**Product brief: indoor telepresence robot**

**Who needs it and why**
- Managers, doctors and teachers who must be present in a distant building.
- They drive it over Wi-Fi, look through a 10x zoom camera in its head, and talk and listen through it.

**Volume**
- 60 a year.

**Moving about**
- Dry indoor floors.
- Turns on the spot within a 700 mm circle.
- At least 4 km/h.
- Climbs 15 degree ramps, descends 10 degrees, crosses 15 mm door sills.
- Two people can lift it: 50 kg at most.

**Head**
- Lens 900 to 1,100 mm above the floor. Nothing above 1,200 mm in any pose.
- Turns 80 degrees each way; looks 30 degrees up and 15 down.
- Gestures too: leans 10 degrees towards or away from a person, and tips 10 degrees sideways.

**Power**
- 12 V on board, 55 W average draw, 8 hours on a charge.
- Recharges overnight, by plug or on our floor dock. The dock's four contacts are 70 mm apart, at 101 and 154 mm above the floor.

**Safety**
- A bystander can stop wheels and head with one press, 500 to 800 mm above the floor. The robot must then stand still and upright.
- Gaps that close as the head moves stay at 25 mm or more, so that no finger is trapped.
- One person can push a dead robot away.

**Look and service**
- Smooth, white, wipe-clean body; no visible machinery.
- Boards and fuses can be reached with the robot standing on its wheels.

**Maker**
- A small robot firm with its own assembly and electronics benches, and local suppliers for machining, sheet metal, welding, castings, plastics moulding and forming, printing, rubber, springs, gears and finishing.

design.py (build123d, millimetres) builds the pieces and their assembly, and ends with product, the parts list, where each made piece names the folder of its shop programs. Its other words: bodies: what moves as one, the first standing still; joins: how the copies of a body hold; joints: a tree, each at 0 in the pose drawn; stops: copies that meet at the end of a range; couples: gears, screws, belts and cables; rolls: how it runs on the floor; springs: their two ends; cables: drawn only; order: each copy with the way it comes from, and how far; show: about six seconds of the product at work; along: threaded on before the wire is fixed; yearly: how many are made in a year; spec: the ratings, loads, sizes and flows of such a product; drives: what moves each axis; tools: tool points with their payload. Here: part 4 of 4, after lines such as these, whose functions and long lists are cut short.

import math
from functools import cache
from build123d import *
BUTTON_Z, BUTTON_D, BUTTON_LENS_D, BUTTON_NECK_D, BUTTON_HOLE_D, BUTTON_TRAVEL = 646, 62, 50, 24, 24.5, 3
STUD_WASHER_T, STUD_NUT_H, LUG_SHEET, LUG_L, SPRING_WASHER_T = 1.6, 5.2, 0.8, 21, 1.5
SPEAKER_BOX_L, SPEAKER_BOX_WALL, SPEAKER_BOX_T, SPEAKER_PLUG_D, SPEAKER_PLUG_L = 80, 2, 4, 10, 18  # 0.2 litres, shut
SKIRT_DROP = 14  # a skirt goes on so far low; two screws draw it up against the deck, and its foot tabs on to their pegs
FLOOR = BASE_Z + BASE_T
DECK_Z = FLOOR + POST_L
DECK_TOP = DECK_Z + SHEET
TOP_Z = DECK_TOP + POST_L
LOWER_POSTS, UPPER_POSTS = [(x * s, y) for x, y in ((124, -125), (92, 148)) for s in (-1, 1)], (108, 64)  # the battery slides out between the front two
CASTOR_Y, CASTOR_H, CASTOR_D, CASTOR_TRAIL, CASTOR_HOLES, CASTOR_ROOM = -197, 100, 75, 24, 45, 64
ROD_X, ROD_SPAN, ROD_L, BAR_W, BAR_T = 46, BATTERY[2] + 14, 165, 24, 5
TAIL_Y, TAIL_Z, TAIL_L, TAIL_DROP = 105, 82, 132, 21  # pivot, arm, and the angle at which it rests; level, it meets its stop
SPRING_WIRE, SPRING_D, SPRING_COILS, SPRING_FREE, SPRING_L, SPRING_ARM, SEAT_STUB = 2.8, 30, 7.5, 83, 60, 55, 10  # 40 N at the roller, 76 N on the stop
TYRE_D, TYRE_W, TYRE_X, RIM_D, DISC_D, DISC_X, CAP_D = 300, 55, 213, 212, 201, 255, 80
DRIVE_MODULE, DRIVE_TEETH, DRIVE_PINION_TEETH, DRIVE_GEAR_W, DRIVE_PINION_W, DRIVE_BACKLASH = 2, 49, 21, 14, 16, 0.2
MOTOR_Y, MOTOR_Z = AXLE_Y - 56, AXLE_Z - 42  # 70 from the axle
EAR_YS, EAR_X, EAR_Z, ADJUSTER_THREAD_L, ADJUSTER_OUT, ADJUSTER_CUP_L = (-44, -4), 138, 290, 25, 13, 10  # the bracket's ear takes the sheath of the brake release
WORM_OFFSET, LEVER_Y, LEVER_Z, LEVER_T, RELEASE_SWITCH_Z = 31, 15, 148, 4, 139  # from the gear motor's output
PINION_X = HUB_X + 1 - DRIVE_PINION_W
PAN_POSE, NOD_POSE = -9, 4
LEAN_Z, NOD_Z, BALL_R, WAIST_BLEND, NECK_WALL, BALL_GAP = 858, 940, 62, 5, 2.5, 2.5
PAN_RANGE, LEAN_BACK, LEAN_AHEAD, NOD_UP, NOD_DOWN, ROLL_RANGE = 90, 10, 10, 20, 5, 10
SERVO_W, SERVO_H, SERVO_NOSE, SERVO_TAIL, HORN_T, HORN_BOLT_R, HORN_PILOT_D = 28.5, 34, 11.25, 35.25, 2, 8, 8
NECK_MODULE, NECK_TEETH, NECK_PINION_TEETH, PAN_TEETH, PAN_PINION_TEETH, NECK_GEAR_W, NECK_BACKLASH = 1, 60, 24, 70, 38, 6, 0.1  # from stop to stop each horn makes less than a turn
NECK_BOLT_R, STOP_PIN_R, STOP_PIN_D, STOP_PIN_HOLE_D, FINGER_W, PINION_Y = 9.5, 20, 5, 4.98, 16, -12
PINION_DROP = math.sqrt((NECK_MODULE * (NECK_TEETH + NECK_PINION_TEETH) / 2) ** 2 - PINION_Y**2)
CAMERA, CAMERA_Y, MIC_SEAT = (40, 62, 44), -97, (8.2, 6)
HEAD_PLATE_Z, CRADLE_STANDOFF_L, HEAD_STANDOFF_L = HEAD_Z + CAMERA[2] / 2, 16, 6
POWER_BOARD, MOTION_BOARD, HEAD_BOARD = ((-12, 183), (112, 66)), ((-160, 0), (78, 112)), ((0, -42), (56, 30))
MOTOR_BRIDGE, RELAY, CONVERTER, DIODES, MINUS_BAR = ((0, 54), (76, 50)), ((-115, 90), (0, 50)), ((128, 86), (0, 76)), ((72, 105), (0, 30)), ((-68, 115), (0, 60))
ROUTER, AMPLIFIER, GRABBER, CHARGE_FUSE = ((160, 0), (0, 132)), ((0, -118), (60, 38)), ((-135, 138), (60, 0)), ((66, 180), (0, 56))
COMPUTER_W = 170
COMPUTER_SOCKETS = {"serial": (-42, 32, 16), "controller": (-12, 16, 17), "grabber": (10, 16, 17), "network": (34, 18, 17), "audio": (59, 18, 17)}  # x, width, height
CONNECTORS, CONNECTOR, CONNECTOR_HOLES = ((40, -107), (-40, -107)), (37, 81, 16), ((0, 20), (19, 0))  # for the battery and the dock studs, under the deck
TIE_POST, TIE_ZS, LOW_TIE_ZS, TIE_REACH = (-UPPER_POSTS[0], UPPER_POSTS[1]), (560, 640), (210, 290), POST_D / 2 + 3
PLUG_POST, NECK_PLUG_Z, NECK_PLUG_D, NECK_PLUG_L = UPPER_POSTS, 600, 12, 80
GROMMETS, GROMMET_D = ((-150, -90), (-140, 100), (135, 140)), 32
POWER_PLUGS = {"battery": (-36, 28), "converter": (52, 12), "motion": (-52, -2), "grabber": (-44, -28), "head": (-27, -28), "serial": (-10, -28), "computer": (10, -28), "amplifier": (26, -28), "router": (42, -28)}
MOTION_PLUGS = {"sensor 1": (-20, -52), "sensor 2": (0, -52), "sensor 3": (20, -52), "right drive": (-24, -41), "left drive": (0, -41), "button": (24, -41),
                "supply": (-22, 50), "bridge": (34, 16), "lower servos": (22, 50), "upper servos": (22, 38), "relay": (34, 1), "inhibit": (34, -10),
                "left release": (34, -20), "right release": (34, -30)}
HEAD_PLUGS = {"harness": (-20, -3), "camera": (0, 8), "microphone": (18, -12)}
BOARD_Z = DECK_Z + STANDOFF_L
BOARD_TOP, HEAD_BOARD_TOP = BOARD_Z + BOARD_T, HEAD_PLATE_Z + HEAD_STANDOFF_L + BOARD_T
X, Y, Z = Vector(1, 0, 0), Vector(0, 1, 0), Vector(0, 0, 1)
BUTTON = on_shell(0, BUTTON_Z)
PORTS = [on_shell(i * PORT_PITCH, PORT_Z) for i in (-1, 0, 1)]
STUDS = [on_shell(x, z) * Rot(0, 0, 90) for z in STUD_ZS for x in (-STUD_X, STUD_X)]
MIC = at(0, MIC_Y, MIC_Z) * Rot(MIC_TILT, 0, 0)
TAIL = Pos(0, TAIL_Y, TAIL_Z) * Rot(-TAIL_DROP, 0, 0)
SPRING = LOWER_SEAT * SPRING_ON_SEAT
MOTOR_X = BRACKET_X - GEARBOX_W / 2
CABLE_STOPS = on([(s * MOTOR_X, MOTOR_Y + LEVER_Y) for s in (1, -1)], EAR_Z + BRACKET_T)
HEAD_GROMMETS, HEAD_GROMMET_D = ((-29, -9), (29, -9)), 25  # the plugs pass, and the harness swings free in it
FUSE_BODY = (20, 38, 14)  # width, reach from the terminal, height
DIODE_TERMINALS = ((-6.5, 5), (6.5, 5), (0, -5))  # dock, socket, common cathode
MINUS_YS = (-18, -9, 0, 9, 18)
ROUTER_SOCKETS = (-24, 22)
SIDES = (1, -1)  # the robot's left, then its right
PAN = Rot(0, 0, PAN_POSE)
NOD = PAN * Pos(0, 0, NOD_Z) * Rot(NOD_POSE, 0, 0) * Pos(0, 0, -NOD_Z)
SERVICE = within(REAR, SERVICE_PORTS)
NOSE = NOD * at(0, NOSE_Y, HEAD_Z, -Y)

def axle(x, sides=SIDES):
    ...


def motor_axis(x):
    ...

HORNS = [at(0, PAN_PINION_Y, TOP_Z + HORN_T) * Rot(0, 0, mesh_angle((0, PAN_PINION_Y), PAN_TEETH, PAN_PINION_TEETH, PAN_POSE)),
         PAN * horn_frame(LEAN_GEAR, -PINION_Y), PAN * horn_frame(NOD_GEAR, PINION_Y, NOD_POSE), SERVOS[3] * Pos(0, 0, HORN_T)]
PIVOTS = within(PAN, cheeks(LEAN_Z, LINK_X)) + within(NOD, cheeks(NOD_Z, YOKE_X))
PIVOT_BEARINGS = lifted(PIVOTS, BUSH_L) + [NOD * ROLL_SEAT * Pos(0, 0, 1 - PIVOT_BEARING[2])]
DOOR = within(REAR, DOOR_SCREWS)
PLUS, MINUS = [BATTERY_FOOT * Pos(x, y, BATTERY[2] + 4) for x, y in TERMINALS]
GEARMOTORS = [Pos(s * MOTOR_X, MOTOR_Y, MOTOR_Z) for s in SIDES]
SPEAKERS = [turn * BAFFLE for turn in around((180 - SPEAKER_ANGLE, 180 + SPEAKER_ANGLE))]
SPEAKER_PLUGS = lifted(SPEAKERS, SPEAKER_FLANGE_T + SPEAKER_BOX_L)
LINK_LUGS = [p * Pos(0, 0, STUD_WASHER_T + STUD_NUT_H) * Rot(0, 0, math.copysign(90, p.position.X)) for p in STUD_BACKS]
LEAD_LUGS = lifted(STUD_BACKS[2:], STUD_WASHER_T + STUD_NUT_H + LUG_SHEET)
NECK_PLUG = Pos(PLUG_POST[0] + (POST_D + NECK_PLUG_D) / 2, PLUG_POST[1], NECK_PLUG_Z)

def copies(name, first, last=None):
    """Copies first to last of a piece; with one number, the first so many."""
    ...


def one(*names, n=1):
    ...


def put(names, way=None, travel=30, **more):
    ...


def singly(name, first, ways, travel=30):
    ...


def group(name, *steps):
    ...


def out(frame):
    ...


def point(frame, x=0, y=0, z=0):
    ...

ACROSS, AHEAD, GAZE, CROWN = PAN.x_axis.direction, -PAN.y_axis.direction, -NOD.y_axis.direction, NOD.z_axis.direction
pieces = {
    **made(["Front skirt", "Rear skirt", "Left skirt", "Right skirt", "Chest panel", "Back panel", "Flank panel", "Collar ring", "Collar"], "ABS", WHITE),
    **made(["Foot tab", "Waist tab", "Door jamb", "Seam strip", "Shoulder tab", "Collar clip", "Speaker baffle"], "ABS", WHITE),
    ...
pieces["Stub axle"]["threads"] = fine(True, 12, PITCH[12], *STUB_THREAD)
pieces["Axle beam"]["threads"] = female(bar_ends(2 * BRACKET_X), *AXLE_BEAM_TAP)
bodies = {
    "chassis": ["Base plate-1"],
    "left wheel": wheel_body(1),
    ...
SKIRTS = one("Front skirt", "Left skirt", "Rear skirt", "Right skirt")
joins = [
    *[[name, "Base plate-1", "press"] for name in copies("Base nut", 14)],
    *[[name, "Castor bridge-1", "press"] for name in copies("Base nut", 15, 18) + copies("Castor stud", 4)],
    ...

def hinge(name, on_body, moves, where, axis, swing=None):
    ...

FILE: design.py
joints = [
    *[hinge(f"{side} wheel", "chassis", f"{side} wheel", point(p), X) for side, p in zip(("left", "right"), axle(TYRE_X + TYRE_W / 2))],
    *[hinge(f"{side} pinion", "chassis", f"{side} pinion", point(p), X) for side, p in zip(("left", "right"), motor_axis(PINION_X))],
    hinge("castor swivel", "chassis", "castor fork", (0, CASTOR_Y, CASTOR_H - 10), Z),
    hinge("castor wheel", "castor fork", "castor wheel", (0, CASTOR_Y + CASTOR_TRAIL, CASTOR_D / 2), X),
    hinge("tail arm", "chassis", "tail arm", point(TAIL), X, [0, TAIL_DROP]),
    hinge("tail roller", "tail arm", "tail roller", point(TAIL, y=TAIL_L), X),
    hinge("pan", "chassis", "turntable", (0, 0, TOP_Z), Z, [-PAN_RANGE - PAN_POSE, PAN_RANGE - PAN_POSE]),
    hinge("pan pinion", "chassis", "pan pinion", point(HORNS[0]), Z),
    hinge("lean", "turntable", "neck", (0, 0, LEAN_Z), ACROSS, [-LEAN_BACK, LEAN_AHEAD]),
    hinge("lean pinion", "turntable", "lean pinion", point(HORNS[1]), ACROSS),
    hinge("nod", "neck", "gimbal", (0, 0, NOD_Z), ACROSS, [-NOD_UP - NOD_POSE, NOD_DOWN - NOD_POSE]),
    hinge("nod pinion", "neck", "nod pinion", point(HORNS[2]), ACROSS),
    hinge("head roll", "gimbal", "head", (0, 0, NOD_Z), GAZE, [-ROLL_RANGE, ROLL_RANGE]),
    {"name": "stop button", "type": "slide", "on": "chassis", "moves": "button", "at": point(BUTTON), "axis": list(-out(BUTTON)), "range": [0, BUTTON_TRAVEL],
     "holds_by": ["Stop button lens-1", "Stop button-1"]},
]


def drive_steps(n, side, way):
    three, bracket = (3 * n - 2, 3 * n), f"{side} drive bracket-1"
    return [
        group(f"{side} drive", put([bracket]), put(one("Gearmotor", "Gearmotor shaft", "Release switch", n=n), -way, 70), put(copies("Gearmotor screw", *three), way),
              group(f"{side} adjuster", put([f"Cable adjuster-{n}"]), put([f"Adjuster nut-{n}"], -Z)), put([f"@{side} adjuster"], Z)),
        put([f"@{side} drive"], Z, 200), put(copies("Foot bolt", *three), Z, 16),
    ]


def wheel_steps(n, side, way):
    three, fours = (3 * n - 2, 3 * n), (4 * n - 3, 4 * n)
    return [
        put([f"Stub axle-{n}"], way),
        put([f"Drive pinion-{n}"], way), put([f"Pinion washer-{n}"], way), put([f"Pinion screw-{n}"], way),
        group(f"{side} gear", put([f"Wheel gear-{n}"]), put(copies("Gear sleeve", *fours), -way)),
        group(f"{side} hub", put([f"Wheel hub-{n}"]), put(one("Wheel bearing inner", "Wheel bearing outer", n=n), way, 50),
              put(one("Wheel inner spacer", "Wheel outer spacer", n=n), way, 40), put(one("Wheel bearing inner", "Wheel bearing outer", n=n + 2), way),
              put(copies("Hub dowel", 4 * n - 3, 4 * n - 2), way), put(copies("Hub dowel", 4 * n - 1, 4 * n), -way),
              put([f"@{side} gear"], -way), put(copies("Wheel gear screw", *fours), -way)),
        put([f"@{side} hub"], way, 70), put([f"Axle washer-{n}"], way), put([f"Axle screw-{n}"], way),
        put(copies("Spacer", *three), way), put(copies("Spacer screw", *three), -way, 12),
        put([f"Gear guard-{n}"], way, 70), put([f"Wheel well-{n}"], way, 50), put(copies("Well screw", *three), way),
    ]


def tyre_steps(n, way):
    fours = (4 * n - 3, 4 * n)
    return [
        group(f"wheel {n}", put(one("Wheel rim", "Tyre", n=n)), put(copies("Rim sleeve", *fours), way)),
        put([f"@wheel {n}"], way, 60), put(copies("Rim screw", *fours), way), put([f"Wheel disc-{n}"], way), put([f"Hub cap-{n}"], way),
    ]


def stud_steps(n):
    lugs = [f"Ring lug-{i}" for i in ((n, n + 2) if n > 2 else (n,))]
    behind = [f"Stud washer-{n}", f"Stud nut-{n}", *lugs, f"Spring washer-{n}", f"Stud nut-{n + 4}"]
    return [put([f"Charging stud-{n}"], out(STUDS[n - 1])), *[put([name], -out(STUDS[n - 1])) for name in behind]]


def speaker_steps(n):
    way = out(SPEAKERS[n - 1])
    return [
        put([f"Speaker baffle-{n}"], way), put(copies("Panel insert", 9 + 4 * n, 12 + 4 * n), way, 12), put([f"Speaker-{n}"], way),
        put([f"Speaker box-{n}"], way, 32), put([f"Speaker plug-{n}"], way, 12), put(copies("Speaker screw", 4 * n - 3, 4 * n), way, 15),
    ]


def pressed_in(*numbers):
    """Bearings go into the bare cheeks, over an anvil."""
    return [put(one("Pivot bearing inner", "Pivot bearing outer", n=n), out(PIVOT_BEARINGS[n - 1])) for n in numbers]


def bushed(first):
    return singly("Pivot bush", first, [-out(p) for p in PIVOTS[first - 1:first + 1]], 12)


def pinned(first):
    return singly("Pivot screw", first, map(out, PIVOTS[first - 1:first + 1]))


def skirt_steps(i, way, *fittings):
    two = (2 * i + 1, 2 * i + 2)
    return [
        group(f"tabbed skirt {i + 1}", put([SKIRTS[i]]), put(copies("Foot tab", *two) + copies("Waist tab", *two), -way), put(copies("Panel insert", *two), Z, 12), *fittings),
        {"put": [f"@tabbed skirt {i + 1}"], "path": [[0, 0, -SKIRT_DROP], list(way * 120)]}, put(copies("Skirt screw", *two), Z),
    ]


order = [
    put(["Base plate-1"]), put(copies("Base nut", 14), -Z), put(copies("Skirt peg", 8), Z), put(copies("Peg screw", 8), Z, 35),
    group("castor", put(["Castor bridge-1"]), put(copies("Base nut", 15, 18), -Z), put(copies("Castor stud", 4), Z),
          put(one("Castor plate", "Castor fork", "Castor wheel"), -Z, 60), put(copies("Castor nut", 4), -Z, 12)),
    put(["@castor"], Z, 80), put(copies("Foot bolt", 7, 10), Z),
    group("arm", put(["Tail arm-1"]), put(["Spring seat-1"], out(TAIL)), put(["Tail pin-1"], X, 55),
          group("roller", put(["Tail roller-1"]), put(["Roller pin-1"], X, 50)), put(["@roller"], out(TAIL), 50), *singly("Tail screw", 5, (X, -X))),
    group("tail", put(["Tail bracket-1"]), put(["Spring seat-2"], -Z), put(["Tail pin-2"], Y), *singly("Tail screw", 3, (X, -X)),
          put(["Tail spring-1"], -out(SPRING), 70), put(["@arm"], -out(SPRING), 60), *singly("Tail screw", 1, (X, -X))),
    put(["@tail"], Z, 80), put(copies("Foot bolt", 11, 14), Z),
    put(one("Motor bridge", "Stop relay", "Converter", "Charge diodes", "Minus bar"), Z), put(copies("Unit screw", 12), Z),
    *drive_steps(1, "Left", X), *drive_steps(2, "Right", -X), put(["Axle beam-1"], Z, 150),
    *wheel_steps(1, "Left", X), *wheel_steps(2, "Right", -X),
    put(copies("Post", 4), Z), put(copies("Post screw", 4), -Z), put(copies("Cable tie", 3, 6), in_place="tied"),
    # The battery gets its fuse, leads and plug on the bench, and is plugged in when it lies in the frame.
    group("battery", put(["Battery-1"]), put(["Main fuse-1"], -Y), put(copies("Terminal screw", 2), -Y), put(["Terminal boot-1"], -Y)),
    put(["@battery"], -Y, 250), put(copies("Battery rod", 4), Z), put(copies("Rod nut", 4), Z, ROD_L),
    put(copies("Battery bar", 2), Z), put(copies("Bar nut", 4), Z),
    group("deck", put(["Deck-1"]), put(copies("Standoff", 16) + copies("Deck nut", 6), -Z), put(copies("Grommet", 3), Z),
          put(copies("Power connector", 2), -Z), put(copies("Connector screw", 4), -Z), put(["Service panel-1"], -Z), put(copies("Service screw", 4), -Z),
          *[put([name], Y, 50) for name in one("Main switch", "Charge socket", "Release knob")], put(copies("Panel nut", 3), -Y, 45),
          put(one("Computer", "Motion board", "Power board", "Amplifier", "Router", "Video grabber", "Charge fuse"), Z),
          put(copies("Board screw", 16) + copies("Unit screw", 13, 18), Z), put(copies("Post", 5, 8), Z), put(copies("Post screw", 9, 12), -Z)),
    put(["@deck"], Z), put(copies("Post screw", 5, 8), Z),
    *skirt_steps(0, -Y, *singly("Sensor holder", 1, map(out, PORTS)), *singly("Range sensor", 1, map(out, PORTS)), *[step for n in (1, 2, 3, 4) for step in stud_steps(n)]),
    *skirt_steps(2, Y), *skirt_steps(1, X), *skirt_steps(3, -X), *tyre_steps(1, X), *tyre_steps(2, -X),
    group("pan bearing", put(["Pan housing-1"]), put(copies("Housing dowel", 2), Z), put(one("Pan bearing inner", "Pan bearing outer"), Z, 45),
          put(one("Pan inner spacer", "Pan outer spacer"), Z, 35), put(one("Pan bearing inner", "Pan bearing outer", n=2), Z)),
    group("cradle", put(["Head cradle-1"]), *pressed_in(5), put(copies("Cradle standoff", 4), -CROWN, 70)),
    group("gimbal", put(["Nod yoke-1"]), *bushed(3), put(["Roll bush-1"], -GAZE, 15), put(["Neck gear-2"], ACROSS), put(copies("Neck gear screw", 4, 6), ACROSS),
          put(["Servo-4", "Servo horn-4"], -GAZE, 60), put(["Roll stop-1"], CROWN), put(copies("Roll stop screw", 4), CROWN),
          {"put": ["@cradle"], "path": [list(GAZE * -2.2), list(CROWN * 70)]}, put(["Roll screw-1"], GAZE, 40), put(copies("Horn screw", 5, 8), -GAZE)),
    group("nod drive", put(["Servo-3", "Servo horn-3"]), put(["Neck pinion-2"], ACROSS), put(copies("Neck pinion screw", 5, 8), ACROSS)),
    group("neck", put(["Neck link-1"]), *bushed(1), *pressed_in(3, 4), put(["Neck gear-1"], -ACROSS), put(copies("Neck gear screw", 3), -ACROSS),
          put(["@nod drive"], AHEAD, 60), put(copies("Servo screw", 9, 12), -AHEAD), put(["Neck plate-1"], AHEAD, 80), put(copies("Servo screw", 13, 14), -Z),
          put(["@gimbal"], Vector(0, 0, PINION_DROP) + AHEAD * PINION_Y, 60), *pinned(3), put(["Stop pin-2"], ACROSS)),
    group("lean drive", put(["Servo-2", "Servo horn-2"]), put(["Neck pinion-1"], -ACROSS), put(copies("Neck pinion screw", 4), -ACROSS)),
    group("fork", put(["Lean fork-1"]), *pressed_in(1, 2)),
    group("neck unit", put(["Top plate-1"]), put(copies("Deck nut", 7, 10), -Z), put(["@pan bearing"], -Z), put(copies("Housing screw", 4), Z),
          put(["Servo-1", "Servo horn-1"], -Z), put(copies("Servo screw", 4), Z), put(["Pan pinion-1"], Z), put(copies("Horn screw", 4), Z),
          put(["Pan spindle-1"], Z, 60), put(["Pan end ring-1"], -Z), put(["Circlip-1"], -Z, 12), put(["Pan gear-1"], Z), put(["@fork"], Z), put(copies("Turntable screw", 4), Z),
          put(["@lean drive"], AHEAD, 60), put(["Servo block-1"], -AHEAD), put(copies("Block screw", 3), -ACROSS), put(copies("Servo screw", 5, 8), -AHEAD),
          put(["@neck"], Vector(0, 0, PINION_DROP) + AHEAD * PINION_Y, 60), *pinned(1), put(["Stop pin-1"], -ACROSS), put(copies("Neck tie", 3), in_place="tied"),
          put(copies("Spacer", 7, 8) + copies("Collar post", 4), Z), put(copies("Spacer screw", 7, 8) + copies("Collar screw", 4), -Z)),
    put(["@neck unit"], Z, 60), put(copies("Post screw", 13, 16), Z),
    put(["Neck plug-1"], X), put(copies("Cable tie", 2) + copies("Cable tie", 7, 9), in_place="tied"),
    *[group(f"jamb {n}", put([f"Door jamb-{n}"]), *singly("Panel insert", 7 + 2 * n, map(out, DOOR[2 * n - 2:2 * n]), 12)) for n in (1, 2)],
    group("upper body", put(["Chest panel-1"]), put(one("Stop button", "Stop button lens"), out(BUTTON), 50), put(["Button nut-1"], -out(BUTTON), 45),
          put([*copies("Seam strip", 2), "Shoulder tab-1", "Shoulder tab-4"], Y), put(["Flank panel-1"], X), put(["Flank panel-2"], -X),
          put(["@jamb 1"], -X), put(["Shoulder tab-2"], -X), put(["@jamb 2"], X), put(["Shoulder tab-3"], X)),
    put(["@upper body"], Z, 560), put(copies("Shoulder screw", 4), Z),
    put(["Neck dome-1"], Z, 170), put(["Collar ring-1"], Z, 200), put(copies("Collar screw", 5, 8), Z),
    group("collar", put(["Collar-1"]), put(copies("Collar clip", 4), -Z)), put(["@collar"], Z, 180),
    put(["Neck cup-1"], Z, 120), put(copies("Neck cover screw", 2), Z),
    group("camera plate", put(["Head plate-1"]), put(copies("Head standoff", 4), -CROWN), put(copies("Head grommet", 2), CROWN), put(["Camera-1"], -CROWN), put(copies("Head screw", 4), CROWN),
          put(["Head board-1"], CROWN), put(copies("Head board screw", 4), CROWN)),
    group("head", put(["Head shell-1"]), put(copies("Head insert", 4), CROWN, 10), put(["Camera bezel-1"], GAZE),
          put(["Microphone holder-1"], out(NOD * MIC)), put(["Microphone-1"], -out(NOD * MIC), 10),
          {"put": ["@camera plate"], "path": [list(GAZE * -72), list(CROWN * 80)]}, put(copies("Head screw", 5, 8), CROWN)),
    put(["@head"], CROWN, 90), put(copies("Head screw", 9, 12), CROWN), put(["Neck tie-4"], in_place="tied"),
    group("cap", put(["Head cap-1"]), put(copies("Head insert", 5, 8), -CROWN, 10)), put(["@cap"], CROWN, 60),
    *[{"put": [f"Cap screw-{n}", f"Cap screw-{n + 2}"], "path": [list(CROWN * -55), list(ACROSS * side * 260)]} for n, side in ((1, -1), (2, 1))],
    group("door", put(["Back panel-1"]), *speaker_steps(1), *speaker_steps(2)), put(["@door"], Y, 160), *singly("Door screw", 1, map(out, DOOR)),
]


def lead(d, finish, *corners, bend=3.3):
    """A cable that runs straight from corner to corner and bends at a radius of so many diameters. A corner is a point of the chassis, or (body, point)."""
    owners, points = zip(*[(c[0], Vector(c[1])) if isinstance(c[0], str) else ("chassis", Vector(c)) for c in corners])
    ways = [(b - a).normalized() for a, b in zip(points, points[1:])]
    through = [(owners[0], points[0], ways[0])]
    for body, corner, before, after in zip(owners[1:], points[1:], ways, ways[1:]):
        tangent = max(bend * d * math.tan(math.radians(before.get_angle(after)) / 2), d / 2)
        through += [(body, corner - before * tangent, before), (body, corner + after * tangent, after)]
    through.append((owners[-1], points[-1], ways[-1]))
    return {"d": d, "finish": finish, "through": [[body, [round(v, 2) for v in p], [round(v, 3) for v in way]] for body, p, way in through]}


def rise(x, y, z0, z1):
    return [(x, y, z0), (x, y, z1)]


def down_to(centre, offset, z0, z1):
    """The last stretch of a cable, down on to a terminal or plug of a unit."""
    return rise(centre[0] + offset[0], centre[1] + offset[1], z0, z1)


def to_power(plug, z, dx=0):
    return [(x + dx, y, z) for x, y, z in down_to(POWER_BOARD[0], POWER_PLUGS[plug], z, BOARD_TOP)]


def to_motion(plug, z):
    return down_to(MOTION_BOARD[0], MOTION_PLUGS[plug], z, BOARD_TOP)


def to_head(plug, z):
    return moving("head", *down_to(HEAD_BOARD[0], HEAD_PLUGS[plug], z, HEAD_BOARD_TOP))


def to_minus(i, z):
    return down_to(MINUS_BAR[0], (0, MINUS_YS[i]), z, FLOOR + 14)


def to_diodes(i, z):
    return down_to(DIODES[0], DIODE_TERMINALS[i], z, FLOOR + 12)


def to_bridge(x, z):
    return down_to(MOTOR_BRIDGE[0], (x, 24.5), z, FLOOR + 24)


def to_relay(x, y, z):
    return down_to(RELAY[0], (8 * x, 8 * y), z, FLOOR + 44)


def to_connector(i, pole, y):
    (x, middle), z = CONNECTORS[i], DECK_Z - CONNECTOR[2] / 2
    return [(x + 8 * pole, y, z), (x + 8 * pole, middle + math.copysign(CONNECTOR[1] / 2, y - middle), z)]

def to_router(i, y, z):
    x = ROUTER[0][0] + ROUTER_SOCKETS[i]
    return [*rise(x, y, z, DECK_TOP + 13.5), (x, 46, DECK_TOP + 13.5)]


def from_computer(socket, z):
    """It leaves 40 straight, for the plug."""
    x = COMPUTER_SOCKETS[socket][0]
    return [(x, COMPUTER_W / 2, BOARD_Z + 9), *rise(x, COMPUTER_W / 2 + 54, BOARD_Z + 9, z)]


def from_service(i, x, y, straight):
    back = (34, 26, 40)[i]
    return [point(SERVICE[i], x, y, -back), point(SERVICE[i], x, y, -back - straight)]


def through_deck(i, x, y, z0, z1):
    return down_to(GROMMETS[i], (x, y), z0, z1)


def tied(post, side, z0, z1):
    return down_to(post, (side * TIE_REACH, 0), z0, z1)


def from_lug(lug, straight):
    return [point(lug, LUG_L + run, 0, LUG_SHEET / 2) for run in (0, straight)]


def moving(body, *points):
    return [(body, point(NOD if body in ("gimbal", "head") else PAN, *p)) for p in points]


# Supply: one 12 V 55 Ah battery with a 50 A fuse on its plus terminal, a plug, and the main switch, in 10 mm2 leads. All returns meet at the minus bar, which earths the frame.
#   Drive rail, 12 V, 2 x 10.5 A rated and 2 x 22 A peak: stop relay (70 A), motor bridge (2 x 25 A), a 2 x 2.5 mm2 cable to each gear motor.
#   Servo rails, 12 V, each 0.75 A mean and 3 A peak: power board (6 mm2 leads, relay K1, a 3 A fuse each), motion board, then a flat RS-485 lead of 4 x 0.5 mm2
#     to pan and lean, and another to nod and roll. Each servo has its driver and its absolute encoder inside.
#   Regulated rail, 12 V 6.3 A peak: a 10 A fuse and the converter, which holds 12 V from a low battery to the end of a charge, and cuts off after 10 s under 11 V. It feeds
#     the motion board, 1.5 A (3 A fuse), whose switching regulator makes 5 V 0.2 A; the computer, 2.1 A (5 A fuse); router, 0.4 A, and amplifier, 2 A (5 A fuse);
#     and the head, 0.3 A (1 A fuse).
#   Head: one harness from the power board to a plug on a post, and from there through the pan spindle to the head board, which feeds camera and microphone.
#     From the power board, video and sound go on to the grabber and by USB into the computer, and the zoom control to its serial socket.
#   The amplifier's two leads are tied to the rear posts, and plug into the speaker boxes with a loop that lets the door come right out.
# The motion board hangs on the computer's USB. It reads each wheel encoder and lifts each brake (12 V 0.5 A) by a transistor, through one 6-core cable a side; it commands
#   the bridge, switches the stop relay, reads the three range sensors and its own tilt sensor, and lights the button. Through a reset the relay stays open and the brakes on.
# The button's closed contact feeds the brakes and the coils of the stop relay and of K1: one press cuts wheels and servos, and the brakes fall. The knob at the back
#   lifts them by two Bowden cables, whose sheaths stand in adjusters on the drive brackets, and a dead robot is pushed. A switch under each brake's lever lies in
#   the stop relay's coil circuit, by a lead of its own: while either brake is lifted by hand the wheels get no power, and the motion board reports it to the pilot.
#   The button and the release switches have latching plugs of a series of their own (JST XA), so that no sensor's or relay's lead (JST XH) fits in their place.
# The charge socket and the dock studs (left plus, right minus) take 10 A through a diode each and a 15 A fuse to the battery's side of the main switch: the robot charges
#   when it is off, and stays off. They are dead when nothing feeds them. The charger's plug ties the socket's third pole to minus, which holds the relay open and the brakes on.
RED, DARK, GREY, BLUE = "#b3201a plastic", "black rubber", "grey plastic", "#27408b plastic"
SOCKET_Y, (RIGHT_POST, LEFT_POST) = MOTOR_Y + 40 - WORM_OFFSET, LOWER_POSTS[2:]
MIC_PLUG = [*map(sum, zip(HEAD_BOARD[0], HEAD_PLUGS["microphone"]))]
cables = [
    # Battery and drives
    lead(6, RED, point(PLUS, y=-FUSE_BODY[1], z=7), point(PLUS, y=-110, z=7), (80, -200, 360), *to_connector(0, 1, -185)),
    lead(6, DARK, point(MINUS, y=-5, z=3), point(MINUS, y=-110, z=3), (-80, -191, 382), *to_connector(0, -1, -191)),
    lead(6, RED, *to_connector(0, 1, 90)[::-1], *from_service(0, -5, 5, 45)[::-1]),
    lead(6, DARK, *to_connector(0, -1, -30)[::-1], *tied(RIGHT_POST, 1, 335, 170), *to_minus(4, 120)),
    lead(6, RED, *from_service(0, 5, -5, 24), (-102, 185, 350), *tied(RIGHT_POST, -1, 320, 185), *to_relay(-1, 1, 140)),
    lead(6, RED, *to_relay(1, -1, 122)[::-1], *to_bridge(-23, 122)),
    lead(6, DARK, *to_minus(0, 150)[::-1], *to_bridge(-10, 150)),
    *[lead(8, DARK, *to_bridge(x, 220)[::-1], (s * MOTOR_X, 70, 220), (s * MOTOR_X, SOCKET_Y, 220)) for s, x in ((1, 23), (-1, 8))],
    lead(4.5, GREY, (MOTOR_X, SOCKET_Y, 232), *rise(MOTOR_X, 8, 232, 330), (0, -62, 330), *through_deck(0, 6, -5, 330, 462), *to_motion("left drive", 462)),
    lead(4.5, GREY, (-MOTOR_X, SOCKET_Y, 232), *rise(-MOTOR_X, 8, 232, 312), (-170, -15, 325), *through_deck(0, -6, -5, 335, 462), *to_motion("right drive", 462)),
    *[lead(5, DARK, *from_service(2, -3 * s, 0, 45), (s * MOTOR_X, 40, 380), point(stop, z=84), point(stop, z=ADJUSTER_OUT + 2), bend=8) for s, stop in zip(SIDES, CABLE_STOPS)],
    *[lead(1.5, "steel", point(stop, z=ADJUSTER_OUT + 2), point(motor, 0, LEVER_Y, LEVER_Z)) for stop, motor in zip(CABLE_STOPS, GEARMOTORS)],
    lead(3, GREY, point(GEARMOTORS[0], -6, 10, RELEASE_SWITCH_Z), *rise(MOTOR_X - 6, 3, MOTOR_Z + RELEASE_SWITCH_Z, 320), (0, -70, 320), *through_deck(0, 0, -9, 320, 490), *to_motion("left release", 490)),
    lead(3, GREY, point(GEARMOTORS[1], 6, 10, RELEASE_SWITCH_Z), *rise(6 - MOTOR_X, 3, MOTOR_Z + RELEASE_SWITCH_Z, 312), (-128, -20, 340), *through_deck(0, 0, -1, 340, 454), *to_motion("right release", 454)),
    lead(4, GREY, *down_to(MOTOR_BRIDGE[0], (0, -24.5), FLOOR + 21, 100), (-146, 45, 100), *through_deck(1, -8, 0, 160, 464), (-150, 30, 464), *to_motion("bridge", 464)),
    lead(3, GREY, *to_relay(-1, -1, 150)[::-1], *through_deck(1, -2, -8, 195, 453), (-120, 45, 453), (-118, 12, 453), *to_motion("relay", 453)),
    # Charging
    *[lead(4, colour, *from_lug(low, 18), *from_lug(high, 18)[::-1]) for colour, low, high in zip((DARK, RED), LINK_LUGS, LINK_LUGS[2:])],
    *[lead(4, colour, *from_lug(lug, 15), (30 * pole, -246, 220), (30 * pole, -244, 330), (-40 + 8 * pole, -130, 285), (-40 + 8 * pole, -165, 345), *to_connector(1, pole, -175))
      for colour, lug, pole in zip((DARK, RED), LEAD_LUGS, (-1, 1))],  # a loop for the skirt's way off
    lead(4, RED, *to_connector(1, 1, -40)[::-1], (-32, -40, 360), *to_diodes(0, 270)),
    lead(4, DARK, *to_connector(1, -1, -40)[::-1], (-48, -40, 360), *to_minus(2, 250)),
    lead(4, RED, *from_service(1, -4, -3, 25), *tied(LEFT_POST, -0.9, 320, 170), *to_diodes(1, 120)),
    lead(4, DARK, *from_service(1, 4, -3, 25), (45, 200, 280), *to_minus(3, 200)),
    lead(2, GREY, *from_service(1, 0, 5, 25), (60, 100, 382), *through_deck(1, 5, -6, 392, 444), (-119, 45, 444), (-119, 0, 444), *to_motion("inhibit", 444)),
    lead(4, RED, *to_diodes(2, 90)[::-1], (101, 115, 110), *tied(LEFT_POST, 0.9, 150, 320), *through_deck(2, -6, -4, 360, 452), *down_to(CHARGE_FUSE[0], (0, -16), 452, DECK_TOP + 18)),
    lead(5, RED, *down_to(CHARGE_FUSE[0], (0, 16), DECK_TOP + 18, 462), *through_deck(2, -3, 8, 462, 350), (95, 180, 338), (-15, 180, 338), *from_service(0, -5, -5, 22)[::-1]),
    # Supply of the deck
    lead(5, RED, *from_service(0, 5, 5, 30), (-65, 115, 372), *through_deck(1, 7, 2, 372, 480), (-60, 160, 480), *to_power("battery", 480, 3.6)),
    lead(5, DARK, *to_minus(1, 175)[::-1], *through_deck(1, 0, 8, 255, 490), (-90, 190, 490), *to_power("battery", 490, -3.6)),
    lead(8, DARK, *down_to(CONVERTER[0], (0, 24), FLOOR + 24, 150), *through_deck(2, 5, -3, 250, 492), *to_power("converter", 492)),
    lead(7, DARK, *to_power("motion", 502)[::-1], *to_motion("supply", 502)),
    lead(4, DARK, *to_power("computer", 478)[::-1], *rise(-70, 0, 478, BOARD_Z + 14)),
    lead(4, DARK, *to_power("router", 475)[::-1], *to_router(1, 100, 475)),
    lead(3.5, DARK, *to_power("amplifier", 492)[::-1], *down_to(AMPLIFIER[0], (-5, -17), 492, BOARD_Z + 10)),
    # Signals
    *[lead(3, GREY, *down_to(AMPLIFIER[0], (16 * s, -17), BOARD_Z + 10, 510), *rise(s * (UPPER_POSTS[0] - 9), UPPER_POSTS[1], 510, 580), *rise(s * 70, 25, 580, 525), (s * 25, 45, 525),
           point(plug, z=SPEAKER_PLUG_L + 25), point(plug, z=SPEAKER_PLUG_L)) for s, plug in zip(SIDES, SPEAKER_PLUGS)],
    *[lead(1.5, colour, point(plug, x, 0, -8), point(speaker, x, 0, 29)) for plug, speaker in zip(SPEAKER_PLUGS, SPEAKERS) for colour, x in ((RED, -2), (DARK, 2))],
    lead(3, DARK, *from_computer("audio", 484), *down_to(AMPLIFIER[0], (5, -17), 484, BOARD_Z + 10)),
    lead(4.5, BLUE, *from_computer("network", 463), *to_router(0, 104, 463)),
    lead(3.5, DARK, *from_computer("controller", 458), *down_to(MOTION_BOARD[0], (0, 80), 458, BOARD_Z + 9), (MOTION_BOARD[0][0], 30, BOARD_Z + 9)),
    lead(3.5, DARK, *from_computer("grabber", 467), *down_to(GRABBER[0], (10, 0), 467, DECK_TOP + 18)),
    lead(3, GREY, *from_computer("serial", 451), *to_power("serial", 451)),
    lead(3, DARK, *to_power("grabber", 450)[::-1], (-110, 160, 450), *down_to(GRABBER[0], (-10, 0), 450, DECK_TOP + 18)),
    *[lead(3, GREY, point(port, z=-11), point(port, z=-30), (port.position.X, -236, 352 + 7 * i), (port.position.X, -84, 352 + 7 * i), *through_deck(0, 5 * i - 5, 6, 352 + 7 * i, 445), *to_motion(f"sensor {i + 1}", 445))
      for i, port in enumerate(PORTS)],
    lead(4, GREY, point(BUTTON, z=-40), point(BUTTON, z=-70), *rise(-125, -95, 600, 500), *to_motion("button", 470)),
    # Neck and head; the servos' leads are flat, 7 wide. All are tied on each link that they pass, so that no move reaches a plug. They twist over 200 mm below the turntable,
    # cross the lean axis in an S, bow round the nod axis, and lie in a loop on the head plate for the roll.
    lead(1.8, GREY, *to_motion("lower servos", 480)[::-1], *tied(TIE_POST, -1.1, 530, 665), (-110, 85, 700), *rise(-7, 81.5, 700, TOP_Z - SERVO_H - 3)),
    lead(1.8, GREY, *rise(7, 81.5, TOP_Z - SERVO_H - 3, 704), *tied(TIE_POST, 0.85, 690, 620), (-40, 10, 620), (3, 5, 660),
         *moving("turntable", (3, 5, 797), *rise(41.5, 3.7, 803, 826), (25, 15.5, 825), (5, 15.5, 825))),
    lead(1.8, GREY, *to_motion("upper servos", 470)[::-1], *tied(TIE_POST, -0.85, 530, 660), (-116, 40, 685), (3, 2.2, 685),
         *moving("turntable", (3, 2.2, 797), *rise(41.5, 1.4, 803, 828)), *moving("neck", *rise(-29.8, -4.2, 876, 911), (-27, 15.5, 907), (-17, 15.5, 907))),
    lead(1.8, GREY, *moving("neck", (-17, 15.5, 893), (-24, 15.5, 893), (-24, 8, 883), *rise(-27.2, -6.2, 886, 912), (-26.5, -28, 933)),
         *moving("gimbal", *rise(-23.2, -8.5, 954, 971), (-36, -10, 971), (-31, -26.5, 967.5), (-7, -26.5, 967.5), (-7, -16.5, 967.5))),
    lead(4.5, DARK, *to_power("head", 512)[::-1], (PLUG_POST[0] + TIE_REACH, 105, 512), *tied(PLUG_POST, 1, 512, 549), point(NECK_PLUG, z=-NECK_PLUG_L / 2)),
    lead(4.5, DARK, point(NECK_PLUG, z=NECK_PLUG_L / 2), point(NECK_PLUG, z=75), (90, 25, 675), (2, -3, 655), *moving("turntable", (2, -2.5, 796), *rise(40.5, -2.5, 803, 828)),
         *moving("neck", *rise(-28.5, -10.5, 875, 910), (-26.5, -39, 932)), *moving("gimbal", *rise(-24.5, -14, 953, 975)),
         *moving("head", (-29, -12, 995), (-29, -9, 1023), (-29, 32, 1016), (0, 32, 1007.5), (0, -7, 1007.5), (-8, -23, 1026)), *to_head("harness", 1026)),
    lead(3, DARK, *to_head("camera", 1022)[::-1], *moving("head", *rise(*HEAD_GROMMETS[1], 1022, HEAD_PLATE_Z - 5), (16, -40, HEAD_PLATE_Z - 5), (8, -54, 986), (8, CAMERA_Y + CAMERA[1] / 2, 986))),
    *[lead(1.2, colour, *moving("head", *rise(MIC_PLUG[0] + x, MIC_PLUG[1], HEAD_BOARD_TOP, 1018), (8 + x, -80, 1012), (MIC * Pos(x, 0, -18)).position, (MIC * Pos(x, 0, -7)).position))
      for colour, x in ((RED, -1.25), (DARK, 1.25))],
]

DRIVE_RATIO, NECK_RATIO, PAN_RATIO = DRIVE_TEETH / DRIVE_PINION_TEETH, NECK_TEETH / NECK_PINION_TEETH, PAN_TEETH / PAN_PINION_TEETH
product = {
    "name": "Telepresence robot",
    "yearly": 60,
    "pieces": pieces,
    "bodies": bodies,
    "joins": joins,
    "joints": joints,
    "stops": [{"joint": "tail arm", "at": 0, "between": ["Tail arm-1", "Base plate-1"]}, {"joint": "tail arm", "at": TAIL_DROP, "between": ["Tail arm-1", "Tail pin-2"]}],
    "springs": [{"copy": "Tail spring-1", "from": ["tail arm", point(SPRING)], "to": ["chassis", point(SPRING, z=SPRING_L)]}],
    "couples": [
        *[{"follows": f"{side} pinion", "drive": f"{side} wheel", "ratio": -DRIVE_RATIO, "between": one("Drive pinion", "Wheel gear", n=n)} for n, side in ((1, "left"), (2, "right"))],
        {"follows": "pan pinion", "drive": "pan", "ratio": -PAN_RATIO, "between": ["Pan pinion-1", "Pan gear-1"]},
        *[{"follows": f"{axis} pinion", "drive": axis, "ratio": -NECK_RATIO, "between": one("Neck pinion", "Neck gear", n=n)} for n, axis in ((1, "lean"), (2, "nod"))],
    ],
    "drives": [  # a wheel: 0.32 N m x 15 x 0.78 x 49 / 21 x 0.97; a servo gives 1.1 N m for good
        *[{"joint": f"{side} wheel", "by": one("Gearmotor", "Gearmotor shaft", n=n), "rated": 8.4, "peak": 18, "speed": 510, "brake": True} for n, side in ((1, "left"), (2, "right"))],
        {"joint": "pan", "by": ["Servo-1", "Servo horn-1"], "rated": 1.9, "peak": 4, "speed": 90},
        {"joint": "lean", "by": ["Servo-2", "Servo horn-2"], "rated": 2.6, "peak": 6, "speed": 45},
        {"joint": "nod", "by": ["Servo-3", "Servo horn-3"], "rated": 2, "peak": 6, "speed": 90},
        {"joint": "head roll", "by": ["Servo-4", "Servo horn-4"], "rated": 1, "peak": 3, "speed": 60},
    ],
    "tools": [{"on": "Camera bezel-1", "at": point(NOSE), "payload_kg": 0}],
    "rolls": {"along": [0, -1, 0], "wheels": [["left wheel", "Tyre-1"], ["right wheel", "Tyre-2"], ["castor wheel", "Castor wheel-1"]]},
    "cables": cables,
    "order": order,
    "show": [
        {"move": {"roll": 350, "pan": -PAN_POSE}, "seconds": 1.5},
        {"move": {"pan": 70, "lean": -LEAN_BACK, "nod": -NOD_UP - NOD_POSE}, "seconds": 1.2},
        {"move": {"pan": -45, "lean": 0, "nod": 0, "head roll": ROLL_RANGE}, "seconds": 1.5},
        {"move": {"pan": 0, "lean": LEAN_AHEAD, "nod": NOD_DOWN - NOD_POSE, "head roll": -ROLL_RANGE}, "seconds": 1},
        {"move": {"roll": 0, "lean": 0, "nod": 0, "head roll": 0}, "seconds": 1.5},
    ],
    "spec": {"size": [550, 550, 1050], "grams": 40000, "volts": 12, "watts": 55, "run_hours": 8},
}
